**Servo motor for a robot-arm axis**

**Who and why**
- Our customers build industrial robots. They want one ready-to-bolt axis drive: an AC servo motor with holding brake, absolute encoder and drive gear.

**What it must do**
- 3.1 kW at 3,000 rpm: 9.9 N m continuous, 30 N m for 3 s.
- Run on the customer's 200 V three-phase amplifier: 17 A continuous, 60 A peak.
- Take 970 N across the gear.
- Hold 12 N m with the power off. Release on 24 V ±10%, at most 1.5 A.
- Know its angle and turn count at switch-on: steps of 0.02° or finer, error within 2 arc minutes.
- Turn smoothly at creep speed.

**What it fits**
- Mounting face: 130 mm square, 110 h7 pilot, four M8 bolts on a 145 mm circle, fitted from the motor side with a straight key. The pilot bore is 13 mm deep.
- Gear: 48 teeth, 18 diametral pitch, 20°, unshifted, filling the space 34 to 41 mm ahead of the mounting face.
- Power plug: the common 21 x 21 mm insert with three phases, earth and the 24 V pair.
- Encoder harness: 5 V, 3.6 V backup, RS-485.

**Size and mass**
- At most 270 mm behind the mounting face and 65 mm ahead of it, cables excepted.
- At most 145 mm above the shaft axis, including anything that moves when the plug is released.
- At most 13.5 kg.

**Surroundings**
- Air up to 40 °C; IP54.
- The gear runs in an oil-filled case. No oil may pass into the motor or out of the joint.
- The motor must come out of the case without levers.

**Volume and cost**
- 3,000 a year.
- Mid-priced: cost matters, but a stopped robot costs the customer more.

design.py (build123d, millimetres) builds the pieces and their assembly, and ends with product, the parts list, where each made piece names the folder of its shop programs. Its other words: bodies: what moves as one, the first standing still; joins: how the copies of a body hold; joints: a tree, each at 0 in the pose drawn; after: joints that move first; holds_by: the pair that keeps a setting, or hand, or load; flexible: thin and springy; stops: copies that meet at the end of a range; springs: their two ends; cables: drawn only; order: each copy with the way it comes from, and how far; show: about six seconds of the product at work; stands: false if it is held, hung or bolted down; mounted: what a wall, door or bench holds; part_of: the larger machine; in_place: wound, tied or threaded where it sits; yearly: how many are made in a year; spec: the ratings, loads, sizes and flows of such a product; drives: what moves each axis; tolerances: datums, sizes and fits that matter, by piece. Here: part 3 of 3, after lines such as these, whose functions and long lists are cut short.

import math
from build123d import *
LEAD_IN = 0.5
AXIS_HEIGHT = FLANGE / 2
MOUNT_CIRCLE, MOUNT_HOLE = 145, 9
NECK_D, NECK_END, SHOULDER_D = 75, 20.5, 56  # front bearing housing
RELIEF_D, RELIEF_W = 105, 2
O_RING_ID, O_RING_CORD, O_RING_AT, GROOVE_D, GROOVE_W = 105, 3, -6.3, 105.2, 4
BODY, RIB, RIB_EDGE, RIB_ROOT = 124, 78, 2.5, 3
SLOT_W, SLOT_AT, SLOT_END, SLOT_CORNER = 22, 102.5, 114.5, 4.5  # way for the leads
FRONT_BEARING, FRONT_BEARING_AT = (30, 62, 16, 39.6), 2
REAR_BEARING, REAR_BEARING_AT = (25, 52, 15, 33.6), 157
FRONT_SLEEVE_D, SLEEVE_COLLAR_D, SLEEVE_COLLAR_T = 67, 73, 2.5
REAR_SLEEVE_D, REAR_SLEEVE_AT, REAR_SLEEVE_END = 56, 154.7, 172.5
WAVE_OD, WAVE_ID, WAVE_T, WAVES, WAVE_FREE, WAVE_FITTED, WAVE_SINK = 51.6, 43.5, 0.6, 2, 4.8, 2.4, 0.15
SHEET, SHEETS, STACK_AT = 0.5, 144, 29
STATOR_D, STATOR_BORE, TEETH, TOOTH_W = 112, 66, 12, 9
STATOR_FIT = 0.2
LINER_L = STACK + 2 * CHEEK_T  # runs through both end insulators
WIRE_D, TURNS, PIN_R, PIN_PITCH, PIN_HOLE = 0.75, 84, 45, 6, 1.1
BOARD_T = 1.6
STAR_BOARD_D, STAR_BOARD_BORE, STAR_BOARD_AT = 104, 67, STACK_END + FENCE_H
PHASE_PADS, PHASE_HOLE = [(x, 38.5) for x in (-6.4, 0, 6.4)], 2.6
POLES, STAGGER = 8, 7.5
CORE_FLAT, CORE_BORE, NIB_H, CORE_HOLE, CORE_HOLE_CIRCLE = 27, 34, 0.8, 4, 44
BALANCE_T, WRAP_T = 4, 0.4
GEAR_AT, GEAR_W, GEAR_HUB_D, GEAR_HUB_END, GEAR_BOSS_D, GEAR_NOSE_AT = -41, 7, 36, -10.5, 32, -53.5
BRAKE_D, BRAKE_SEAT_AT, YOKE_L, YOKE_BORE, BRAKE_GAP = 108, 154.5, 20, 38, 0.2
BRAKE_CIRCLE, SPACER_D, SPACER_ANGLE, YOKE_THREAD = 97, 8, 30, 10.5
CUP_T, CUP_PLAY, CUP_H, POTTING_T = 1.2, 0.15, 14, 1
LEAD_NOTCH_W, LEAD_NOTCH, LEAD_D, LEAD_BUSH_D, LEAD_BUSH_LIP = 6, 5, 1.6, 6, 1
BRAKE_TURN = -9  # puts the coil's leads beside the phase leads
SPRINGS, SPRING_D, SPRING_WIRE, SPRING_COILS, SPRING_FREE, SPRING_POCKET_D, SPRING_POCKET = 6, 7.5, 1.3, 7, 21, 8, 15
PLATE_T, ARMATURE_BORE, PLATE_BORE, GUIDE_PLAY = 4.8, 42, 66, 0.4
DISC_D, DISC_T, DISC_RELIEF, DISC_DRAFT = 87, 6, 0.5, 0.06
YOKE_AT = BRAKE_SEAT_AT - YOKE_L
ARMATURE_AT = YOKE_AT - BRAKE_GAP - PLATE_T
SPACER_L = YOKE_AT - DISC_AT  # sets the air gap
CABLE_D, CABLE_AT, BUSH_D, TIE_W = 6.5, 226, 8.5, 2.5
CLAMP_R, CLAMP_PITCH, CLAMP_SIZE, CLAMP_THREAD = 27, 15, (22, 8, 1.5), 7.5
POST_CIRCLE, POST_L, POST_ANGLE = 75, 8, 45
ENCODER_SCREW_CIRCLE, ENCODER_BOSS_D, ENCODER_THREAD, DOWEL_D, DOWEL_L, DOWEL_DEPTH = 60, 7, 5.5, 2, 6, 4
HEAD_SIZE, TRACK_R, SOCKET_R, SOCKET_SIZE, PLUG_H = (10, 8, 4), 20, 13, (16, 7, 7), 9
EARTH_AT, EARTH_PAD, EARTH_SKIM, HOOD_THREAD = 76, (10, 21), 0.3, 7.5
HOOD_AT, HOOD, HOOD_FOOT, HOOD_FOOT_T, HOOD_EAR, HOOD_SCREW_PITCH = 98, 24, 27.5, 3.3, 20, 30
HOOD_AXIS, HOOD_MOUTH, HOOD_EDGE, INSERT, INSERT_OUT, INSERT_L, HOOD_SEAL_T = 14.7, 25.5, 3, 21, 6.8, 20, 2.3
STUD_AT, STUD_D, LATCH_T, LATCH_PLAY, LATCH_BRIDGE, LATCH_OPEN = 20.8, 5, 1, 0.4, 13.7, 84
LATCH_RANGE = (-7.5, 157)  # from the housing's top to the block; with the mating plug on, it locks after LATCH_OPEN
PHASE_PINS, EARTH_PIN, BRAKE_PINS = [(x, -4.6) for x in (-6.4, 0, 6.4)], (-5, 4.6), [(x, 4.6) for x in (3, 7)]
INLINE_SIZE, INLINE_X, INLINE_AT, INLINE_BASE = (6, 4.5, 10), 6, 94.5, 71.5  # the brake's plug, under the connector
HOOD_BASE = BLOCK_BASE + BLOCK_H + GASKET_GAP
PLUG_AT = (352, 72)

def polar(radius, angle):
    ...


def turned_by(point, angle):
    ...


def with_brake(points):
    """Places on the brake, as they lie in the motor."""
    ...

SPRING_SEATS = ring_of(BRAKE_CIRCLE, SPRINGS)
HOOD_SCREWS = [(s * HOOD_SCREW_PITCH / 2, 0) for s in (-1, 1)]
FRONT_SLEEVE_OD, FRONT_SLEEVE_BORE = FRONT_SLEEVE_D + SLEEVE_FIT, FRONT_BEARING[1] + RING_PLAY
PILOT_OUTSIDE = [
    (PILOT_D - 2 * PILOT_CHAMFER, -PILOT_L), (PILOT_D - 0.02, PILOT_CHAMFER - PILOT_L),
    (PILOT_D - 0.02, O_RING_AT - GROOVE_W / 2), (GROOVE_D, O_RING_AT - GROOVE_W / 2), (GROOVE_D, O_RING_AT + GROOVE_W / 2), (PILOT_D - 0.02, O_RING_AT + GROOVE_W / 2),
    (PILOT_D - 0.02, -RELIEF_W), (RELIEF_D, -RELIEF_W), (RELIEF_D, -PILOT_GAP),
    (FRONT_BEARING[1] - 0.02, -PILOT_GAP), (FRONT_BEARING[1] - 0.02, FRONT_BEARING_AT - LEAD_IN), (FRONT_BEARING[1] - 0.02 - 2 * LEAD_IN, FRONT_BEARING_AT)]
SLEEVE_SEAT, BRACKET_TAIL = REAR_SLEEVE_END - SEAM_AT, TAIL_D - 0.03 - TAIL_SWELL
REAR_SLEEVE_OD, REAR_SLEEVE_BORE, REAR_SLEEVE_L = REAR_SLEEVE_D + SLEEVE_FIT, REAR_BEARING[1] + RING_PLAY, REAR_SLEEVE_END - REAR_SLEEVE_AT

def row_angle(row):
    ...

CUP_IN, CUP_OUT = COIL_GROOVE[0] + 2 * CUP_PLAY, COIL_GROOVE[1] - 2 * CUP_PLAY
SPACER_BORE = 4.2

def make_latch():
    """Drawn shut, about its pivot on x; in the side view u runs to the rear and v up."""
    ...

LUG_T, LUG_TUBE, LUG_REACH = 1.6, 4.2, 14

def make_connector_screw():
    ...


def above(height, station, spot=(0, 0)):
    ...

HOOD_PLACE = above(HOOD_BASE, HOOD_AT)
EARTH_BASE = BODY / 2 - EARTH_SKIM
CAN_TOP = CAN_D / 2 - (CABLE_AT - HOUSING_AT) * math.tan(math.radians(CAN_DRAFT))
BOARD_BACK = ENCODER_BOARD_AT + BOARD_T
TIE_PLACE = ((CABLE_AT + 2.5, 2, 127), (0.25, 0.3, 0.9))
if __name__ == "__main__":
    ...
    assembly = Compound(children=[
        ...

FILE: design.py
        HOOD_PLACE * Pos(0, -STUD_AT, HOOD_AXIS) * Rot(-LATCH_OPEN, 0, 0) * make_latch(),  # Latch-1
        *[above(HOOD_BASE + HOOD_FOOT_T, HOOD_AT, p) * make_connector_screw() for p in HOOD_SCREWS],  # Connector screw
    ])


def copies(name, count, first=1):
    return [f"{name}-{k}" for k in range(first, first + count)]


def point(station, x=0.0, y=0.0):
    return [station, x, AXIS_HEIGHT + y]


def wire_run(corners, radius):
    """Points and directions of a lead that runs straight between corners and bends round each."""
    spots = [Vector(*c) for c in corners]
    ways = [(b - a).normalized() for a, b in zip(spots, spots[1:])]
    run = [(spots[0], ways[0])]
    for corner, before, after in zip(spots[1:], ways, ways[1:]):
        reach = radius * math.tan(math.radians(before.get_angle(after) / 2))
        run += [(corner - before * reach, before), (corner + after * reach, after)]
    return [["stator", list(p), list(w)] for p, w in run + [(spots[-1], ways[-1])]]


CONTACT_AT = HOOD_AT + HOOD_MOUTH + INSERT_OUT - INSERT_L
LOW_ROW, HIGH_ROW = (HOOD_BASE + HOOD_AXIS + y for _, y in (PHASE_PINS[0], EARTH_PIN))
LEAD_AT, COIL_LEAD_AT, LEAD_FLOOR, CRIMP_AT = STAR_BOARD_AT + BOARD_T + 1.7, YOKE_AT + 3.5, BODY / 2 + 3, CONTACT_AT + 1.5
phase_leads = [
    {"d": 3.2, "finish": colour, "through": wire_run([point(LEAD_AT, x, y), point(LEAD_AT, lane, 53.8), point(HOOD_AT + 3, lane, 69), point(HOOD_AT + 3, pin, LOW_ROW), point(CRIMP_AT, pin, LOW_ROW)], 10)}
    for (x, y), lane, (pin, _), colour in zip(PHASE_PADS, (-5.8, -2.2, 1.4), PHASE_PINS, ("red plastic", "white plastic", "black plastic"))]


def brake_point(station, side, radius=BRAKE_CIRCLE / 2):
    return point(station, *turned_by((side * LEAD_D / 2, radius), BRAKE_TURN))


coil_leads = [
    {"d": LEAD_D, "finish": "yellow plastic", "through": wire_run([
        brake_point(COIL_LEAD_AT, s, CUP_OUT / 2 - CUP_T - 0.3), brake_point(COIL_LEAD_AT, s), brake_point(LEAD_AT + 0.3, s), point(SLOT_END - 6, INLINE_X + s, LEAD_FLOOR),
        point(INLINE_AT, INLINE_X + s, LEAD_FLOOR), point(INLINE_AT, INLINE_X + s, INLINE_BASE + 1)], 5)}
    for s in (-1, 1)]
brake_leads = [
    {"d": LEAD_D, "finish": "yellow plastic", "through": wire_run([point(INLINE_AT, INLINE_X + s, INLINE_BASE + 1.5 * INLINE_SIZE[2] - 1), point(INLINE_AT, INLINE_X + s, HIGH_ROW), point(CRIMP_AT - 5, x, HIGH_ROW), point(CRIMP_AT, x, HIGH_ROW)], 5)}
    for s, (x, _) in zip((-1, 1), BRAKE_PINS)]
earth_lead = {"d": 3.2, "finish": "green plastic", "through": wire_run([
    point(EARTH_AT + LUG_REACH - 2.5, 0, EARTH_BASE + LUG_TUBE / 2), point(HOOD_AT - 0.5, 0, EARTH_BASE + LUG_TUBE / 2), point(HOOD_AT - 0.5, EARTH_PIN[0], HIGH_ROW), point(CRIMP_AT, EARTH_PIN[0], HIGH_ROW)], 9.7)}
SHEATH_END = CLAMP_R - CLAMP_SIZE[1] / 2 - 2
encoder_cores = {"d": 2, "finish": "grey plastic", "through": wire_run([point(BOARD_BACK + PLUG_H - 0.5, 0, SOCKET_R), point(CABLE_AT, 0, SOCKET_R), point(CABLE_AT, 0, SHEATH_END)], 6)}
encoder_cable = {"d": CABLE_D, "finish": "black rubber", "through": wire_run([point(CABLE_AT, 0, SHEATH_END), point(CABLE_AT, 0, CAN_TOP + 6)], 20) + [
    ["stator", *map(list, TIE_PLACE)], ["stator", [245, 20, 134], [0.6, 0.75, -0.25]], ["stator", [256, 35, 108], [0.2, 0.3, -0.9]], ["stator", [267, 45, 66], [0.3, 0.2, -0.9]],
    ["stator", [293, 58, 20], [0.7, 0.25, -0.65]], ["stator", [PLUG_AT[0] - 17, PLUG_AT[1] - 1, 4.5], [1, 0.1, 0]], ["stator", [*PLUG_AT, 4.5], [1, 0, 0]]]}

FRONT, REAR, TOP = [-1, 0, 0], [1, 0, 0], [0, 0, 1]
STATOR_SHEETS, ROTOR_SHEETS, COILS, MAGNETS = copies("Stator lamination", SHEETS), copies("Rotor lamination", SHEETS), copies("Stator coil", TEETH), copies("Magnet", 2 * POLES)
CONNECTOR = "angled bulkhead connector, size 3A, male insert, 3 poles 400 V 40 A, 2 poles 10 A, leading earth bonded to the housing, 125 C"
INLINE = "keyed in-line crimp plug and socket, 2 poles, 3 A, 125 C"
MAIN_BEARING = "ball bearing {}-2RS C3, {} x {} x {}, sealed, greased for life, 150 C"
SMALL_BEARING = "ball bearing 6802-ZZ, 15 x 24 x 5, shielded, greased for life"
CONTACTS = [*copies("Contact", len(PHASE_PINS)), "Earth contact-1", *copies("Brake contact", len(BRAKE_PINS))]
CASING = ["Front flange-1", "Frame-1", "Rear bracket-1", "Encoder base-1"]
CORES = ROTOR_SHEETS[:SHEETS // 2], ROTOR_SHEETS[SHEETS // 2:]
BLACK, YELLOW_ZINC = "#1b1b1c paint", "brass"


def put(names, way, travel):
    return {"put": [names] if isinstance(names, str) else names, "from": way, "travel": travel}


def made(name, material, finish):
    return {name: {"folder": name.lower().replace(" ", "_"), "material": material, "finish": finish}}


def screw(name, size, finish="blackened steel"):
    return {name: {"bought": f"ISO4762 {size}", "finish": finish}}


def bought(name, what, material, finish, grams, **more):
    return {name: {"bought": what, "material": material, "finish": finish, "grams": grams, **more}}


def diameters(*rounds):
    """Bands of round faces, from (diameter, z, band)."""
    return {"features": [{"at": [d / 2, 0, z], "size": band} for d, z, band in rounds]}


def thickness(bore, outside, length, band):
    """A ring's length, plus or minus, from its face on z = 0."""
    middle = (bore + outside) / 4
    return {"datums": [[middle, 0, 0]], "features": [{"at": [middle, 0, length], "place": band}]}


product = {
    "name": "Robot-axis AC servo motor, 130 mm flange, 3.1 kW, with brake and absolute encoder",
    "yearly": 3000,
    "part_of": "industrial robot arm",
    "stands": False,
    "mounted": ["Front flange-1"],
    "pieces": {
        **made("Front flange", "aluminium A356", BLACK),
        **made("Front sleeve", "steel C45", "bright steel"),
        **made("Rear sleeve", "steel C45", "bright steel"),
        **made("Pilot plate", "steel C45", "bright steel"),
        **made("Frame", "aluminium 6063-T6", BLACK),
        **made("Rear bracket", "aluminium A380", BLACK),
        **made("Encoder base", "aluminium A380", BLACK),
        **made("Encoder gasket", "rubber NBR", "#a8601c rubber"),
        **made("Encoder housing", "aluminium A380", BLACK),
        **made("Encoder lid", "aluminium A380", BLACK),
        **made("Lid gasket", "rubber NBR", "black rubber"),
        **made("Cable clamp", "steel DC01", "zinc steel"),
        **made("Stator lamination", "electrical steel M400-50A", "grey steel"),
        "Slot liner": {"folder": "slot_liner", "material": "PET", "finish": "white plastic", "flexible": True},  # NMN laminate, polyester film between aramid papers, class F (155 C)
        **made("Slot wedge", "PPS-GF40", "#6b5a45 plastic"),
        **made("End insulator", "PPS-GF40", "#6b5a45 plastic"),
        **made("Star board", "FR4", "green"),
        **made("Shaft", "steel C45", "bright steel"),
        **made("Rotor lamination", "electrical steel M400-50A", "grey steel"),
        **made("Balance ring", "brass C360", "brass"),
        **made("Gear", "case-hardening steel 16MnCr5", "steel"),
        **made("Brake yoke", "mild steel S235", "zinc steel"),
        **made("Coil cup", "PBT-GF30 V0", "#e8e0c8 plastic"),
        **made("Brake spring", "spring steel", "spring steel"),
        **made("Brake armature", "mild steel S235", "steel"),
        **made("Friction disc", "bakelite", "#4a3426 plastic"),  # a fibre-filled phenolic friction compound for holding brakes, static friction 0.4 or more
        **made("Brake spacer", "free-cutting steel 11SMnPb30", "steel"),
        **made("Brake plate", "mild steel S235", "steel"),
        **made("Brake hub", "steel C45", "blackened steel"),
        **made("Encoder body", "aluminium A380", "aluminium"),
        **made("Encoder hub", "stainless steel 303", "stainless steel"),
        **made("Encoder collar", "stainless steel 303", "stainless steel"),
        "Encoder leaf": {"folder": "encoder_leaf", "material": "stainless spring steel 301", "finish": "stainless steel", "flexible": True},
        **made("Encoder board", "FR4", "green"),
        **made("Connector block", "aluminium 6061-T6", BLACK),
        **made("Block gasket", "rubber NBR", "black rubber"),
        **bought("Stator coil", f"enamelled copper wire {WIRE_D} mm, grade 2, class H, {TURNS} turns, 0.63 ohm", "copper", "copper", 63),
        **bought("Magnet", "NdFeB magnet N42SH, bread-loaf, 20 x 5 x 36", "NdFeB", "nickel", 22),
        **bought("Magnet wrap", "glass-fibre banding tape with epoxy", "glass fibre", "#c9b977 plastic", 11),
        **bought("Brake coil", "enamelled copper wire 0.375 mm, class F, 660 turns, 24 V 24 W", "copper", "copper", 149),
        **bought("Coil potting", "epoxy potting resin, class F", "epoxy", "black plastic", 3),
        **bought("Front bearing inner", MAIN_BEARING.format(6206, *FRONT_BEARING), "bearing steel 100Cr6", "bright steel", 60),
        **bought("Front bearing outer", MAIN_BEARING.format(6206, *FRONT_BEARING), "bearing steel 100Cr6", "bright steel", 140),
        **bought("Rear bearing inner", MAIN_BEARING.format(6205, *REAR_BEARING), "bearing steel 100Cr6", "bright steel", 42),
        **bought("Rear bearing outer", MAIN_BEARING.format(6205, *REAR_BEARING), "bearing steel 100Cr6", "bright steel", 88),
        **bought("Encoder bearing inner", SMALL_BEARING, "bearing steel 100Cr6", "bright steel", 2.5),
        **bought("Encoder bearing outer", SMALL_BEARING, "bearing steel 100Cr6", "bright steel", 4.5),
        **bought("Wave washer", f"wave spring washer for bearing 6205, 51.6 x 43.5 x 0.6, free height {WAVE_FREE}, 100 N at {WAVE_FITTED}", "spring steel", "bright steel", 2.85, flexible=True),
        **bought("Circlip 30", "shaft circlip DIN 471 30 x 1.5, groove 28.6 x 1.6", "spring steel", "blackened spring steel", 3.2),
        **bought("Circlip 25", "shaft circlip DIN 471 25 x 1.2, groove 23.9 x 1.3", "spring steel", "blackened spring steel", 1.8),
        **bought("Shaft seal", "rotary shaft seal 30 x 47 x 7, type A, FKM", "rubber FKM", "#5a3a2a rubber", 16),
        "O-ring": {"bought": f"ORING {O_RING_ID}x{O_RING_CORD}", "material": "rubber NBR", "finish": "black rubber"},
        **bought("Gear key", "parallel key DIN6885 A 5 x 5 x 18, steel C45", "steel C45", "bright steel", 3.3),
        **bought("Brake key", "parallel key DIN6885 A 6 x 6 x 14, steel C45", "steel C45", "bright steel", 3.6),
        **bought("Lock washer", "serrated safety washer S12, 13 x 18", "spring steel", "blackened steel", 1.3),
        **bought("Spring washer", "split spring washer for M4 cap screws, 4.1 x 7 x 1.2", "spring steel", YELLOW_ZINC, 0.2),
        **bought("Code disc", "encoder disc, chrome on glass, 15 bit absolute, 50 x 18 x 1.5", "glass", "chrome", 6.5),
        **bought("Counter magnet", "NdFeB disc 6 x 3, grade SH, magnetised across its diameter", "NdFeB", "nickel", 0.6),
        **bought("Optical head", "reflective optical encoder head, LED and photodiode array, 3.3 V, 115 C", "PC", "black plastic", 1),
        **bought("Board socket", "board socket Molex CLIK-Mate 502443-0670, 6 poles, 105 C", "PA6", "white plastic", 0.8),
        **bought("Board plug", "crimp plug Molex CLIK-Mate 502439-0600, 6 poles, 105 C", "PA6", "white plastic", 0.3),
        **bought("Encoder post", "male-female hexagon standoff M3 x 8 + 6, 5.5 across flats, brass", "brass", "brass", 1.7, threads=[
            {"male": True, "d": 3, "pitch": 0.5, "from": [0, 0, -0.75], "to": [0, 0, -6]}, {"male": False, "d": 3, "pitch": 0.5, "from": [0, 0, POST_L], "to": [0, 0, POST_L - 6]}]),
        **bought("Cable bush", "rubber cable bush, hole 8.5, round cord 6.5", "rubber CR", "black rubber", 0.5),
        **bought("Lead bush", "silicone grommet, hole 6, bore 3.4, for a 5 mm plate", "silicone", "black rubber", 0.2),
        **bought("Brake plug", INLINE, "PA6", "white plastic", 0.3),
        **bought("Brake socket", INLINE, "PA6", "white plastic", 0.4),
        **bought("Cable marker", "cable marker sleeve for 6.5 mm cable", "PVC", "white plastic", 0.2),
        **bought("Cable tie", "miniature nylon tie, 2.5 wide, closed on the cable", "PA6", "black plastic", 0.1),
        **bought("Cable plug", "keyed signal plug, 6 poles", "PA6", "white plastic", 4),
        **bought("Earth lug", "bare ring terminal 2.5 mm2, M4", "copper, tinned", "tin", 1.2),
        **bought("Connector housing", CONNECTOR, "zinc", "#8a8a8c paint", 45),
        **bought("Connector gasket", CONNECTOR, "rubber NBR", "black rubber", 0.6),
        **bought("Connector insert", CONNECTOR, "PC V0", "#e6e4d4 plastic", 9),
        **bought("Connector seal", CONNECTOR, "rubber NBR", "black rubber", 0.4),
        **bought("Insert screw", CONNECTOR, "steel", "zinc steel", 0.3),
        **bought("Contact", CONNECTOR, "brass", "silver", 2.2),
        **bought("Earth contact", CONNECTOR, "brass", "silver", 2.4),
        **bought("Brake contact", CONNECTOR, "brass", "silver", 0.7),
        **bought("Latch", CONNECTOR, "steel", "zinc steel", 7),
        **screw("Centre screw", "M12x25", "steel"),
        **screw("Flange screw", "M5x16"),
        **screw("Bracket screw", "M5x45"),
        **screw("Pilot screw", "M4x16"),
        **screw("Brake screw", "M4x25"),
        **screw("Yoke screw", "M4x12"),
        **screw("Housing screw", "M4x16", YELLOW_ZINC),
        **screw("Lid screw", "M4x12", YELLOW_ZINC),
        **screw("Earth screw", "M4x8", "zinc steel"),
        **screw("Base screw", "M3x10"),
        **screw("Board screw", "M3x6", "zinc steel"),
        **screw("Leaf screw", "M3x5", "zinc steel"),
        **screw("Clamp screw", "M3x8", "zinc steel"),
        **screw("Block screw", "M3x20"),
        **screw("Connector screw", "M3x10"),
        "Set screw": {"bought": "ISO4026 M3x5"},
        "Dowel": {"bought": f"ISO2338 {DOWEL_D}x{DOWEL_L}"},
        "Washer": {"bought": "ISO7089 M4", "finish": "zinc steel"},
    },
    "tolerances": {
        # Press and shrink fits, which stay tight in the hot motor
        "Front flange": diameters((FRONT_SLEEVE_D, NECK_END / 2, "H6")),
        "Front sleeve": diameters((FRONT_SLEEVE_OD, NECK_END / 2, "js6")),
        "Rear bracket": diameters((REAR_SLEEVE_D, SLEEVE_SEAT - REAR_SLEEVE_L / 2, "H6")),
        "Rear sleeve": diameters((REAR_SLEEVE_OD, REAR_SLEEVE_L / 2, "js6")),
        "Stator lamination": diameters((STATOR_D + STATOR_FIT, SHEET / 2, [-0.04, 0.065])),
        "Rotor lamination": diameters((CORE_BORE, SHEET / 2, [-0.035, 0.035])),
        "Balance ring": diameters((CORE_BORE, BALANCE_T / 2, [-0.016, 0])),
        # The pilot is 110 h7, and its spigot keeps it true to the shaft
        "Pilot plate": diameters((PILOT_OUTSIDE[1][0], -RELIEF_W - 1, [-0.015, 0.02]), (PILOT_OUTSIDE[-2][0], LEAD_IN, [0, 0.02])),
        # The brake's air gap is 0.15 to 0.25 when new
        "Brake spacer": thickness(SPACER_BORE, SPACER_D, SPACER_L, 0.02),
        "Friction disc": thickness(PLATE_BORE, DISC_D, DISC_T, 0.02),
        "Brake armature": thickness(ARMATURE_BORE, BRAKE_D, PLATE_T, 0.01),
    },
    "bodies": {
        "stator": ["Frame-1"],
        # The friction disc turns with the rotor, and also floats on its spline within the brake's gap
        "rotor": ["Shaft-1", *ROTOR_SHEETS, *MAGNETS, *copies("Balance ring", 2), "Magnet wrap-1", "Front bearing inner-1", "Rear bearing inner-1", *copies("Circlip 30", 2), "Circlip 25-1",
                  "Gear key-1", "Gear-1", "Lock washer-1", "Centre screw-1", "Brake key-1", "Brake hub-1", "Friction disc-1",
                  "Encoder hub-1", "Encoder collar-1", *copies("Encoder bearing inner", 2), "Set screw-1", "Code disc-1", "Counter magnet-1"],
        "armature": ["Brake armature-1"],
        "latch": ["Latch-1"],
    },
    # Screws without a lock washer go in with threadlocker, which is no piece
    "joins": [
        *[[a, b, "glue"] for a, b in zip(CASING, CASING[1:])],  # liquid gasket seals these screwed joints; a bead of it also fills the gap behind the pilot plate
        *[[a, b, "glue"] for pack in (STATOR_SHEETS, *CORES) for a, b in zip(pack, pack[1:])],  # bonding varnish
        *[[sheet, "Frame-1", "press"] for sheet in STATOR_SHEETS],  # shrunk in
        # The resin that soaks the wound stator bonds all its liners, wedges, insulators and coils
        *[[liner, STATOR_SHEETS[SHEETS // 2], "glue"] for liner in copies("Slot liner", TEETH)],
        *[[wedge, liner, "glue"] for wedge, liner in zip(copies("Slot wedge", TEETH), copies("Slot liner", TEETH))],
        ["End insulator-1", STATOR_SHEETS[0], "glue"], ["End insulator-2", STATOR_SHEETS[-1], "glue"],
        *[[coil, "End insulator-2", "tie"] for coil in COILS],
        *[[coil, "Star board-1", "solder"] for coil in COILS],
        ["Star board-1", "End insulator-2", "glue"],
        *[[part, "Shaft-1", "press"] for part in (*ROTOR_SHEETS, *copies("Balance ring", 2), "Front bearing inner-1", "Rear bearing inner-1", "Gear key-1", "Brake key-1")],
        *[[magnet, ROTOR_SHEETS[SHEETS // 4 + k // POLES * SHEETS // 2], "glue"] for k, magnet in enumerate(MAGNETS)],  # each is bonded to its whole half of the core
        *[["Magnet wrap-1", ring, "glue"] for ring in copies("Balance ring", 2)],
        ["Shaft seal-1", "Pilot plate-1", "press"], ["Front sleeve-1", "Front flange-1", "press"], ["Rear sleeve-1", "Rear bracket-1", "press"],
        ["Coil cup-1", "Brake yoke-1", "glue"], ["Coil potting-1", "Coil cup-1", "glue"], ["Brake coil-1", "Coil potting-1", "glue"],
        # The encoder's bearings are bonded while a weight of 15 N on the collar takes up their play
        *[[ring, "Encoder body-1", "glue"] for ring in copies("Encoder bearing outer", 2)],
        *[[part, "Encoder hub-1", "glue"] for part in (*copies("Encoder bearing inner", 2), "Encoder collar-1")],
        *[[dowel, "Encoder body-1", "press"] for dowel in copies("Dowel", 2)],
        ["Code disc-1", "Encoder hub-1", "glue"], ["Counter magnet-1", "Encoder hub-1", "glue"],
        ["Optical head-1", "Encoder board-1", "solder"], ["Board socket-1", "Encoder board-1", "solder"],
        *[[clip, "Shaft-1", "snap"] for clip in (*copies("Circlip 30", 2), "Circlip 25-1")],
        ["Cable bush-1", "Encoder housing-1", "snap"], ["Lead bush-1", "Brake plate-1", "snap"],
        ["Board plug-1", "Board socket-1", "press"], ["Brake plug-1", "Brake socket-1", "press"],  # latches that fingers undo
    ],
    "joints": [
        {"name": "shaft", "type": "hinge", "on": "stator", "moves": "rotor", "at": point(FRONT_BEARING_AT), "axis": REAR, "after": {"brake": BRAKE_GAP}},
        # The springs close the brake; its coil pulls it open, and is no controlled axis
        {"name": "brake", "type": "slide", "on": "stator", "moves": "armature", "at": point(ARMATURE_AT), "axis": REAR, "range": [0, BRAKE_GAP]},
        {"name": "latch", "type": "hinge", "on": "stator", "moves": "latch", "at": point(HOOD_AT + STUD_AT, 0, HOOD_BASE + HOOD_AXIS), "axis": [0, 1, 0], "range": list(LATCH_RANGE), "holds_by": "hand"},
    ],
    "stops": [
        {"joint": "brake", "at": 0, "between": ["Brake armature-1", "Friction disc-1"]},
        {"joint": "brake", "at": BRAKE_GAP, "between": ["Brake armature-1", "Brake yoke-1"]},
    ],
    "springs": [{"copy": name, "from": ["armature", point(YOKE_AT - BRAKE_GAP, *p)], "to": ["stator", point(YOKE_AT + SPRING_POCKET, *p)]} for name, p in zip(copies("Brake spring", SPRINGS), with_brake(SPRING_SEATS))],
    # Brake: six springs give 605 N; two faces at 38.5 mm hold 18 N m at a friction of 0.4, and 13 N m if it falls to 0.28. At 130 C and 21.6 V the coil pulls 940 N, and 675 N at the wear limit of 0.3.
    # Motor: with the magnets at 100 C, 15.5 A give 10.2 N m and 52 A give 30 N m; at 3,000 rpm these need 130 and 175 V.
    # Heat at the rating, in air of 40 C: winding 150 C, frame 105 C, encoder under 100 C. The amplifier limits the r.m.s. current to 15.5 A.
    "drives": [
        {"joint": "shaft", "by": [COILS[0], MAGNETS[0]], "rated": 9.9, "peak": 30, "speed": 18000, "brake": True},
    ],
    # Supply, all from the robot's cabinet, which holds the fuses, the overload cut-out and the brake's surge diode:
    #   200 V three-phase from the servo amplifier, 15.5 A rated and 52 A for 3 s: three 40 A pins, 2.5 mm2 leads, star board, four coils in parallel a phase.
    #     On a frame at 100 C the pins bear 21 A for good; a peak warms them by 4 K and the leads by 7 K.
    #   Earth: the leading pin, which also earths the connector's housing, 2.5 mm2 lead, lug screwed to a milled, unpainted pad on the frame.
    #   24 V 1 A from the amplifier's brake output: two 10 A pins, 0.5 mm2 leads, brake socket and plug, brake coil. The stop circuit cuts both rails, and the springs brake.
    #   5 V 0.1 A, 3.6 V backup battery and the RS-485 pair: shielded encoder cable, board plug, encoder board, optical head and turn counter. The shield is folded back under the clamp.
    "cables": [*phase_leads, *coil_leads, *brake_leads, earth_lead, encoder_cores, encoder_cable],
    "order": [
        # The motor is built up on its shaft, so that the nest takes each pressing force from the shaft itself
        {"put": ["Shaft-1"]},
        # Each core is stacked on pins and baked, then heated and pressed on along the keyway
        *[{"group": name, "steps": [{"put": pack[:1]}, *[put(sheet, REAR, 10) for sheet in pack[1:]]]} for name, pack in zip(("front core", "rear core"), CORES)],
        *[put(part, REAR, 180) for part in ("Balance ring-1", "@front core", "@rear core", "Balance ring-2")],
        *[put(magnet, [0, *polar(1, row_angle(k // POLES) + 360 * k / POLES)], 15) for k, magnet in enumerate(MAGNETS)],
        {"put": ["Magnet wrap-1"], "in_place": "wound"},
        put("Brake key-1", TOP, 15), put("Brake hub-1", REAR, 90), put("Circlip 30-2", REAR, 75),
        # The sleeve's seat is bored in the flange, true to the spigot, and washed before the bearing goes in
        {"group": "flange", "steps": [{"put": ["Front flange-1"]}, put("Front sleeve-1", FRONT, 25), put(["Front bearing outer-1", "Front bearing inner-1"], FRONT, 25)]},
        put("@flange", FRONT, 65), put("Circlip 30-1", FRONT, 45),
        {"group": "pilot", "steps": [{"put": ["Pilot plate-1"]}, put("Shaft seal-1", REAR, 15)]},
        put("@pilot", FRONT, 45), put(copies("Pilot screw", 4), REAR, 210),
        {"group": "stator and frame", "steps": [
            {"put": STATOR_SHEETS[:1]},
            *[put(sheet, REAR, 10) for sheet in STATOR_SHEETS[1:]],
            put(copies("Slot liner", TEETH), REAR, LINER_L + 5),
            put("End insulator-1", FRONT, 15), put("End insulator-2", REAR, 15),
            {"put": COILS, "in_place": "wound"},
            put(copies("Slot wedge", TEETH), FRONT, LINER_L + 10),
            put("Star board-1", REAR, 10),
            put("Frame-1", REAR, 110)]},  # hot, over the wound stator
        # Guide bars lead the stator down over the rotor, against the magnets' pull
        put("@stator and frame", REAR, 200), put(copies("Flange screw", 4), FRONT, 60),
        {"group": "rear end", "steps": [
            {"put": ["Rear bracket-1"]},
            put("Rear sleeve-1", FRONT, 60),  # its seat is then bored, true to the bracket's recess, and washed
            {"group": "brake", "steps": [
                {"put": ["Brake yoke-1"]}, put("Coil cup-1", FRONT, 20), put("Brake coil-1", FRONT, 20), {"put": ["Coil potting-1"], "in_place": "poured"},
                put(copies("Brake spring", SPRINGS), FRONT, 20), put(copies("Brake spacer", 3), FRONT, 15), put("Brake armature-1", FRONT, 15),
                # A splined mandrel through the yoke centres the disc while the screws shut the brake
                put("Friction disc-1", FRONT, 15), put("Brake plate-1", FRONT, 15), put(copies("Brake screw", 3), FRONT, 30), put("Lead bush-1", FRONT, 15)]},
            put("@brake", FRONT, 45), put(copies("Yoke screw", 4), REAR, 35)]},
        # The brake's leads go out through the frame's slot, and 24 V on them free the disc. The rear end slides on without force while the shaft is rocked into mesh
        put("@rear end", REAR, 90), put(copies("Bracket screw", 4), REAR, 95),
        # Only then is the rear bearing pressed on, by its inner ring. The shaft's bare nose stands on the anvil and the flange hangs free, so no force passes the front bearing
        put(["Rear bearing outer-1", "Rear bearing inner-1"], REAR, 45), put("Circlip 25-1", REAR, 30), *[put(washer, REAR, 30) for washer in copies("Wave washer", WAVES)],
        put("Encoder base-1", REAR, 35), put(copies("Base screw", 4), REAR, 45),
        put("Earth lug-1", TOP, 15), put("Spring washer-5", TOP, 15), put("Earth screw-1", TOP, 15), put("Block gasket-1", TOP, 15), put("Connector block-1", TOP, 15), put(copies("Block screw", 4), TOP, 25),
        # All leads now hang out of the block's window: the brake is plugged in, and the crimped pins snap into the insert, before the connector goes down
        {"put": ["Brake plug-1"], "in_place": "threaded"}, put("Brake socket-1", TOP, 15),
        put(["Connector gasket-1", "Connector housing-1", "Connector insert-1", "Connector seal-1", "Insert screw-1", *CONTACTS, "Latch-1"], TOP, 15),
        put(copies("Connector screw", 2), TOP, 55),
        put(copies("Encoder post", 2), REAR, 30),
        {"group": "encoder", "steps": [
            {"put": ["Encoder body-1"]}, put(copies("Dowel", 2), REAR, 10),
            put(["Encoder bearing outer-1", "Encoder bearing inner-1"], FRONT, 10), put(["Encoder bearing outer-2", "Encoder bearing inner-2"], REAR, 20),
            put("Encoder hub-1", REAR, 35), put("Encoder collar-1", FRONT, 10), put("Counter magnet-1", REAR, 10),
            put("Code disc-1", REAR, 10),  # its track is centred to 5 um on the turning hub before the glue sets: under 1 arc minute
            {"group": "encoder board", "steps": [{"put": ["Encoder board-1"]}, put("Optical head-1", FRONT, 10), put("Board socket-1", REAR, 10)]},
            put("@encoder board", REAR, 15), put(copies("Board screw", 4), REAR, 20),
            put("Encoder leaf-1", FRONT, 15), put(copies("Leaf screw", 2), FRONT, 15)]},
        # The set screw goes in last, so that the leaf stays flat; the angle between disc and poles is then stored in the encoder
        put("@encoder", REAR, 25), put(copies("Leaf screw", 2, 3), REAR, 40), put("Set screw-1", TOP, 60),
        put("Encoder gasket-1", REAR, 45), put("Encoder housing-1", REAR, 45), put(copies("Washer", 4), REAR, 55), put(copies("Housing screw", 4), REAR, 70),
        put("Cable bush-1", TOP, 15),
        {"put": ["Cable marker-1", "Cable plug-1"], "in_place": "threaded"},
        put("Board plug-1", REAR, 25),  # takes its crimped contacts once the cable is through the bush
        put("Cable clamp-1", REAR, 10), put(copies("Clamp screw", 2), REAR, 15), {"put": ["Cable tie-1"], "in_place": "tied"},
        put("Lid gasket-1", REAR, 10), put("Encoder lid-1", REAR, 10), put(copies("Spring washer", 4), REAR, 10), put(copies("Lid screw", 4), REAR, 20),
        # The centre screw is tightened to 30 N m only: the taper would turn an M12's usual torque into a crack at the hub's keyway
        put("O-ring-1", FRONT, 40), put("Gear key-1", TOP, 15), put("Gear-1", FRONT, 35), put("Lock washer-1", FRONT, 15), put("Centre screw-1", FRONT, 40),
    ],
    "show": [
        {"move": {"brake": BRAKE_GAP, "latch": LATCH_OPEN}, "seconds": 0.7},
        {"move": {"shaft": 720}, "seconds": 2.5},
        {"move": {"shaft": 0}, "seconds": 2.3},
        {"move": {"brake": 0, "latch": 0}, "seconds": 0.7},
    ],
    "spec": {
        "grams": 12000,
        "volts": 200, "watts": 3100, "ip": 54,
        "mates": [["Front flange-1", f"PCD {MOUNT_CIRCLE}"]],
        "loads": [{"joint": "shaft", "newton_metres": 30}, {"on": "Gear-1", "newtons": 970, "way": [0, 0, -1], "at": point(GEAR_AT + GEAR_W / 2)}],
    },
}
